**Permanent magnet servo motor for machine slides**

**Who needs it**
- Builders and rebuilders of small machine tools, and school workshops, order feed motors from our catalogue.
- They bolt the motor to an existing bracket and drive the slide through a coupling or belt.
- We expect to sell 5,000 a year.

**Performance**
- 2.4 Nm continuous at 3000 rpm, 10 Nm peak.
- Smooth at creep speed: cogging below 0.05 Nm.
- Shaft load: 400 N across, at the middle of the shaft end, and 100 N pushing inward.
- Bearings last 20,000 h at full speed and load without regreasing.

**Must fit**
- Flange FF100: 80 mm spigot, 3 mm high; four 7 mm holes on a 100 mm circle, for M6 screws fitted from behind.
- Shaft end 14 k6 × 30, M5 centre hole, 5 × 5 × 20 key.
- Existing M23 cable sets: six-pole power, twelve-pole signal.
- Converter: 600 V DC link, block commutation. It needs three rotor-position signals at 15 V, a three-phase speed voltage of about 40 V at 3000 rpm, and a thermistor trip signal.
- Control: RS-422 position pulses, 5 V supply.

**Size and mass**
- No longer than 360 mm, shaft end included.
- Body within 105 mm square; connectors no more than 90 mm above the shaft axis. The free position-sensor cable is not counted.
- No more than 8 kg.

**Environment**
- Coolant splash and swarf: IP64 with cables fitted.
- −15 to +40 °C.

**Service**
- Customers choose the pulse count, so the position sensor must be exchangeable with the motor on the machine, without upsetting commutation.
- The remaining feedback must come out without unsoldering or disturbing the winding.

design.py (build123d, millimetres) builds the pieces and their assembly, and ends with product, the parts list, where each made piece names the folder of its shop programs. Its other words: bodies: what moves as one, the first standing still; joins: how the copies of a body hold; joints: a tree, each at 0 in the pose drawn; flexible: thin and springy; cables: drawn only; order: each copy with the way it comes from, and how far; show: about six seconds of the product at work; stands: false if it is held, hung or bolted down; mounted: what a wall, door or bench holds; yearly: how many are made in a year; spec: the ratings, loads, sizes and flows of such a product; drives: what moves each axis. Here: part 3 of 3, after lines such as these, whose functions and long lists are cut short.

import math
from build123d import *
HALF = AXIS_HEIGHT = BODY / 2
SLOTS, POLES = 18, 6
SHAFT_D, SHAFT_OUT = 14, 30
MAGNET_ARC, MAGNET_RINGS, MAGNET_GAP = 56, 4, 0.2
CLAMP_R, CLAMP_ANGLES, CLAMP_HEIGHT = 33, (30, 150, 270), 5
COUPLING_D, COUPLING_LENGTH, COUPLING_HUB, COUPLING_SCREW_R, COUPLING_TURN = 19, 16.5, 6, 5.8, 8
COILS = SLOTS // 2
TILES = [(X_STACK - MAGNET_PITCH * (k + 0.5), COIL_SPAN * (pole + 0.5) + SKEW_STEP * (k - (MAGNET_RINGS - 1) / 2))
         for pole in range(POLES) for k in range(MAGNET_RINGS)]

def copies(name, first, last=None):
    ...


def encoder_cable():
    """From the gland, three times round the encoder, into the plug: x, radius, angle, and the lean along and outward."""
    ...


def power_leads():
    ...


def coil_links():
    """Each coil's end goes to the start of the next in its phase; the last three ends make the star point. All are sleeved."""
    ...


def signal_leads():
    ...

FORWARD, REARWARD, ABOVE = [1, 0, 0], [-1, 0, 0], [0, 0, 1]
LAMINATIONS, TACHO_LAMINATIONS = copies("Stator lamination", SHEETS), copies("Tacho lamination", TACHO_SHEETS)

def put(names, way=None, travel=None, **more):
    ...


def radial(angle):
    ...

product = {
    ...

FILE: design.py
    # Supplies, all from the converter or the control, whose cabinet also holds the stop circuit:
    #   600 V DC link, 1.9 A rated, 8 A peak: three power pins, leads U, V, W of 0.75 mm2, three coils in series each, star point;
    #     a fourth pin to the earth lug, and through the earth spring to the receptacle's shell
    #   15 V, 60 mA at most: five signal pins, five wires, Hall plug, Hall board; its three outputs go back to the converter's commutation inputs
    #   tachogenerator, 40 V at 3000 rpm: three phases and star point, soldered to the Hall board; Hall plug, four wires, four signal pins, to the speed input
    #   thermistor triplet, one bead a phase: two signal pins, to the converter's trip input
    #   5 V, 120 mA: encoder plug and cable; RS-422 tracks go back to the control's counter
    "cables": [encoder_cable(), *power_leads(), *coil_links(), *signal_leads()],
    "order": [
        # each blank is clinched onto the last in the die, so the pack leaves the press as one part
        {"group": "stator pack", "steps": [put(LAMINATIONS[0]), *[put(sheet, FORWARD, 2) for sheet in LAMINATIONS[1:]]]},
        {"group": "wound stator", "steps": [
            put("@stator pack"),
            put(copies("Slot liner", SLOTS), FORWARD, 130),
            # the inserter pushes the wedges in with the coils, in one stroke, and the heads are formed afterwards
            put(copies("Slot wedge", SLOTS), FORWARD, 130),
            put(copies("Coil", COILS), in_place="wound"),
            *[put(tape, in_place="wound") for end in ("Phase barrier", "Rear phase barrier") for tape in copies(end, COILS)],
            put(copies("Thermistor sleeve", 3), REARWARD, 12),
            put(copies("Thermistor", 3), REARWARD, 12)]},
        {"group": "front end", "steps": [
            put("Front shield-1"),
            put("Dowel-3", REARWARD, 20),
            put("Body O-ring-1", REARWARD, 6)]},
        {"group": "rotor", "steps": [
            put("Shaft-1"),
            put("Balance ring-1", REARWARD, 195),
            put("Rotor sleeve-1", REARWARD, 190),
            put("Balance ring-2", REARWARD, 70),
            # the tiles are bonded unmagnetised, in a comb jig that is keyed to the shaft's keyway and sets gaps and skew;
            # the bandaged rotor is magnetised on the same key
            *[put(tile, radial(angle), 15) for tile, (_, angle) in zip(copies("Magnet", POLES * MAGNET_RINGS), TILES)],
            put("Bandage-1", in_place="wound"),
            put("Hub pin-1", [0, 0, -1], 20),
            put("Bearing retainer-1", FORWARD, 60),
            put(["Front bearing inner-1", "Front bearing outer-1"], FORWARD, 55),
            put("Circlip-1", FORWARD, 42),
            put(["Rear bearing inner-1", "Rear bearing outer-1"], REARWARD, 55),
            put("@front end", FORWARD, 65),  # its dowel enters the retainer, whose rim is in reach from the side
            put(copies("Sealing washer", 4), FORWARD, 12),
            put(copies("Retainer screw", 4), FORWARD, 30)]},
        {"group": "rear end", "steps": [
            put("Rear shield-1"),
            put("Body O-ring-2", FORWARD, 15),
            put("Wave spring-1", FORWARD, 15),
            put(copies("Lead grommet", 2), FORWARD, 20),
            put("Toothed washer-1", REARWARD, 35),
            put("Earth lug-1", REARWARD, 35),
            put("Earth screw-1", REARWARD, 40)]},
        {"group": "tacho rotor", "steps": [put("Tacho hub-1"), put("Tacho magnet-1", REARWARD, 10)]},
        {"group": "tacho stack", "steps": [
            put(TACHO_LAMINATIONS[0]),
            *[put(sheet, REARWARD, 2) for sheet in TACHO_LAMINATIONS[1:]],
            put(copies("Tacho liner", SLOTS), REARWARD, 12),
            put("Tacho winding-1", in_place="wound")]},
        {"group": "board", "steps": [put("Hall board-1"), put("Hall socket-1", REARWARD, 5)]},
        {"group": "tacho stator", "steps": [
            put("Tacho carrier-1"),
            put("@tacho stack", REARWARD, 10),
            put(copies("Board spacer", 3), REARWARD, 10),
            put("@board", REARWARD, 5),
            put(copies("Tacho screw", 3), REARWARD, 30)]},
        {"group": "cover", "steps": [put("Rear cover-1"), put("Body O-ring-3", FORWARD, 6)]},
        put("Housing-1"),
        put("Dowel-1", FORWARD, 10),
        put("Dowel-2", REARWARD, 10),
        put("@wound stator", FORWARD, 170),
        put("Stator pin-1", FORWARD, 60),
        put("Rating plate-1", [0, 1, 0], 5),
        put(copies("Plate rivet", 2), [0, 1, 0], 8),
        put("@rotor", FORWARD, 215),
        put("@rear end", REARWARD, 55),
        *[put([f"Tie screw-{k}", f"Tie washer-{k}"], FORWARD, 240) for k in (1, 3, 2, 4)],
        put("@tacho rotor", REARWARD, 35),
        put("Tacho nut-1", REARWARD, 25),
        put("@tacho stator", REARWARD, 40),  # with its notch at the spot in the rear shield
        put(copies("Synchro clamp", 3), REARWARD, 35),
        put(copies("Connector gasket", 2), ABOVE, 5),
        put(["Power connector-1", "Power sleeve-1"], ABOVE, 10),
        put(["Signal connector-1", "Signal sleeve-1"], ABOVE, 35),
        put(copies("Connector screw", 8), ABOVE, 40),
        # the leads end in crimped contacts, which are drawn out through the elbows and click into the keyed inserts; a release tool frees them
        put(["Power insert-1", "Earth spring-1", *copies("Power pin", 6)], FORWARD, 20),
        put(["Signal insert-1", *copies("Signal pin", 12)], FORWARD, 20),
        put("Hall plug-1", REARWARD, 12),
        # timing: 2 A from U to V locks the rotor; the carrier is turned from its mark until Hall R just switches, and is clamped there;
        # the Hall edges are then checked against the emf of the driven motor, to 3 electrical degrees
        put(copies("Clamp screw", 3), REARWARD, 40),
        put("Coupling-1", REARWARD, 10),
        put("Coupling screw-1", radial(180 + COUPLING_TURN), 50),
        put("@cover", REARWARD, 25),
        put(copies("Cover screw", 4), REARWARD, 40),
        put("Encoder O-ring-1", REARWARD, 5),
        put(["Encoder flange-1", "Encoder cap-1", "Encoder shaft-1", "Encoder gland-1"], REARWARD, 18),
        *[put(f"Synchro clamp-{4 + k}", radial(angle), 20) for k, angle in enumerate(CLAMP_ANGLES)],
        put(copies("Clamp screw", 4, 6), REARWARD, 50),
        put("Coupling screw-2", radial(180 + COUPLING_TURN), 50),  # through the side hole
        put("Plug gasket-1", [0, -1, 0], 6),
        put("Side plug-1", [0, -1, 0], 12),
        put("Shaft seal-1", FORWARD, 40),
        put("Key-1", [0, 0, -1], 6),
        put(["Encoder plug-1", "Plug insert-1", *copies("Plug pin", 12)], [0, -1, 1], 30),
    ],
    "show": [{"move": {"shaft": 90}, "seconds": 1}, {"move": {"shaft": -90}, "seconds": 1}, {"move": {"shaft": 1080}, "seconds": 2.5, "steady": True},
             {"move": {"shaft": 720}, "seconds": 1.5}],
    "stands": False,
    "mounted": ["Front shield-1"],
    "spec": {"grams": 6560, "size": [325, None, None], "ip": 64, "volts": 600, "watts": 750,
             "mates": [["Front shield-1", "PCD 100"], ["Shaft-1", "M5"]],
             "loads": [{"on": "Shaft-1", "newtons": 400, "way": [0, 0, -1], "at": [SHAFT_OUT / 2, 0, AXIS_HEIGHT]},
                       {"on": "Shaft-1", "newtons": 100, "way": REARWARD, "at": [SHAFT_OUT, 0, AXIS_HEIGHT]},
                       {"joint": "shaft", "newton_metres": 10}]},
}
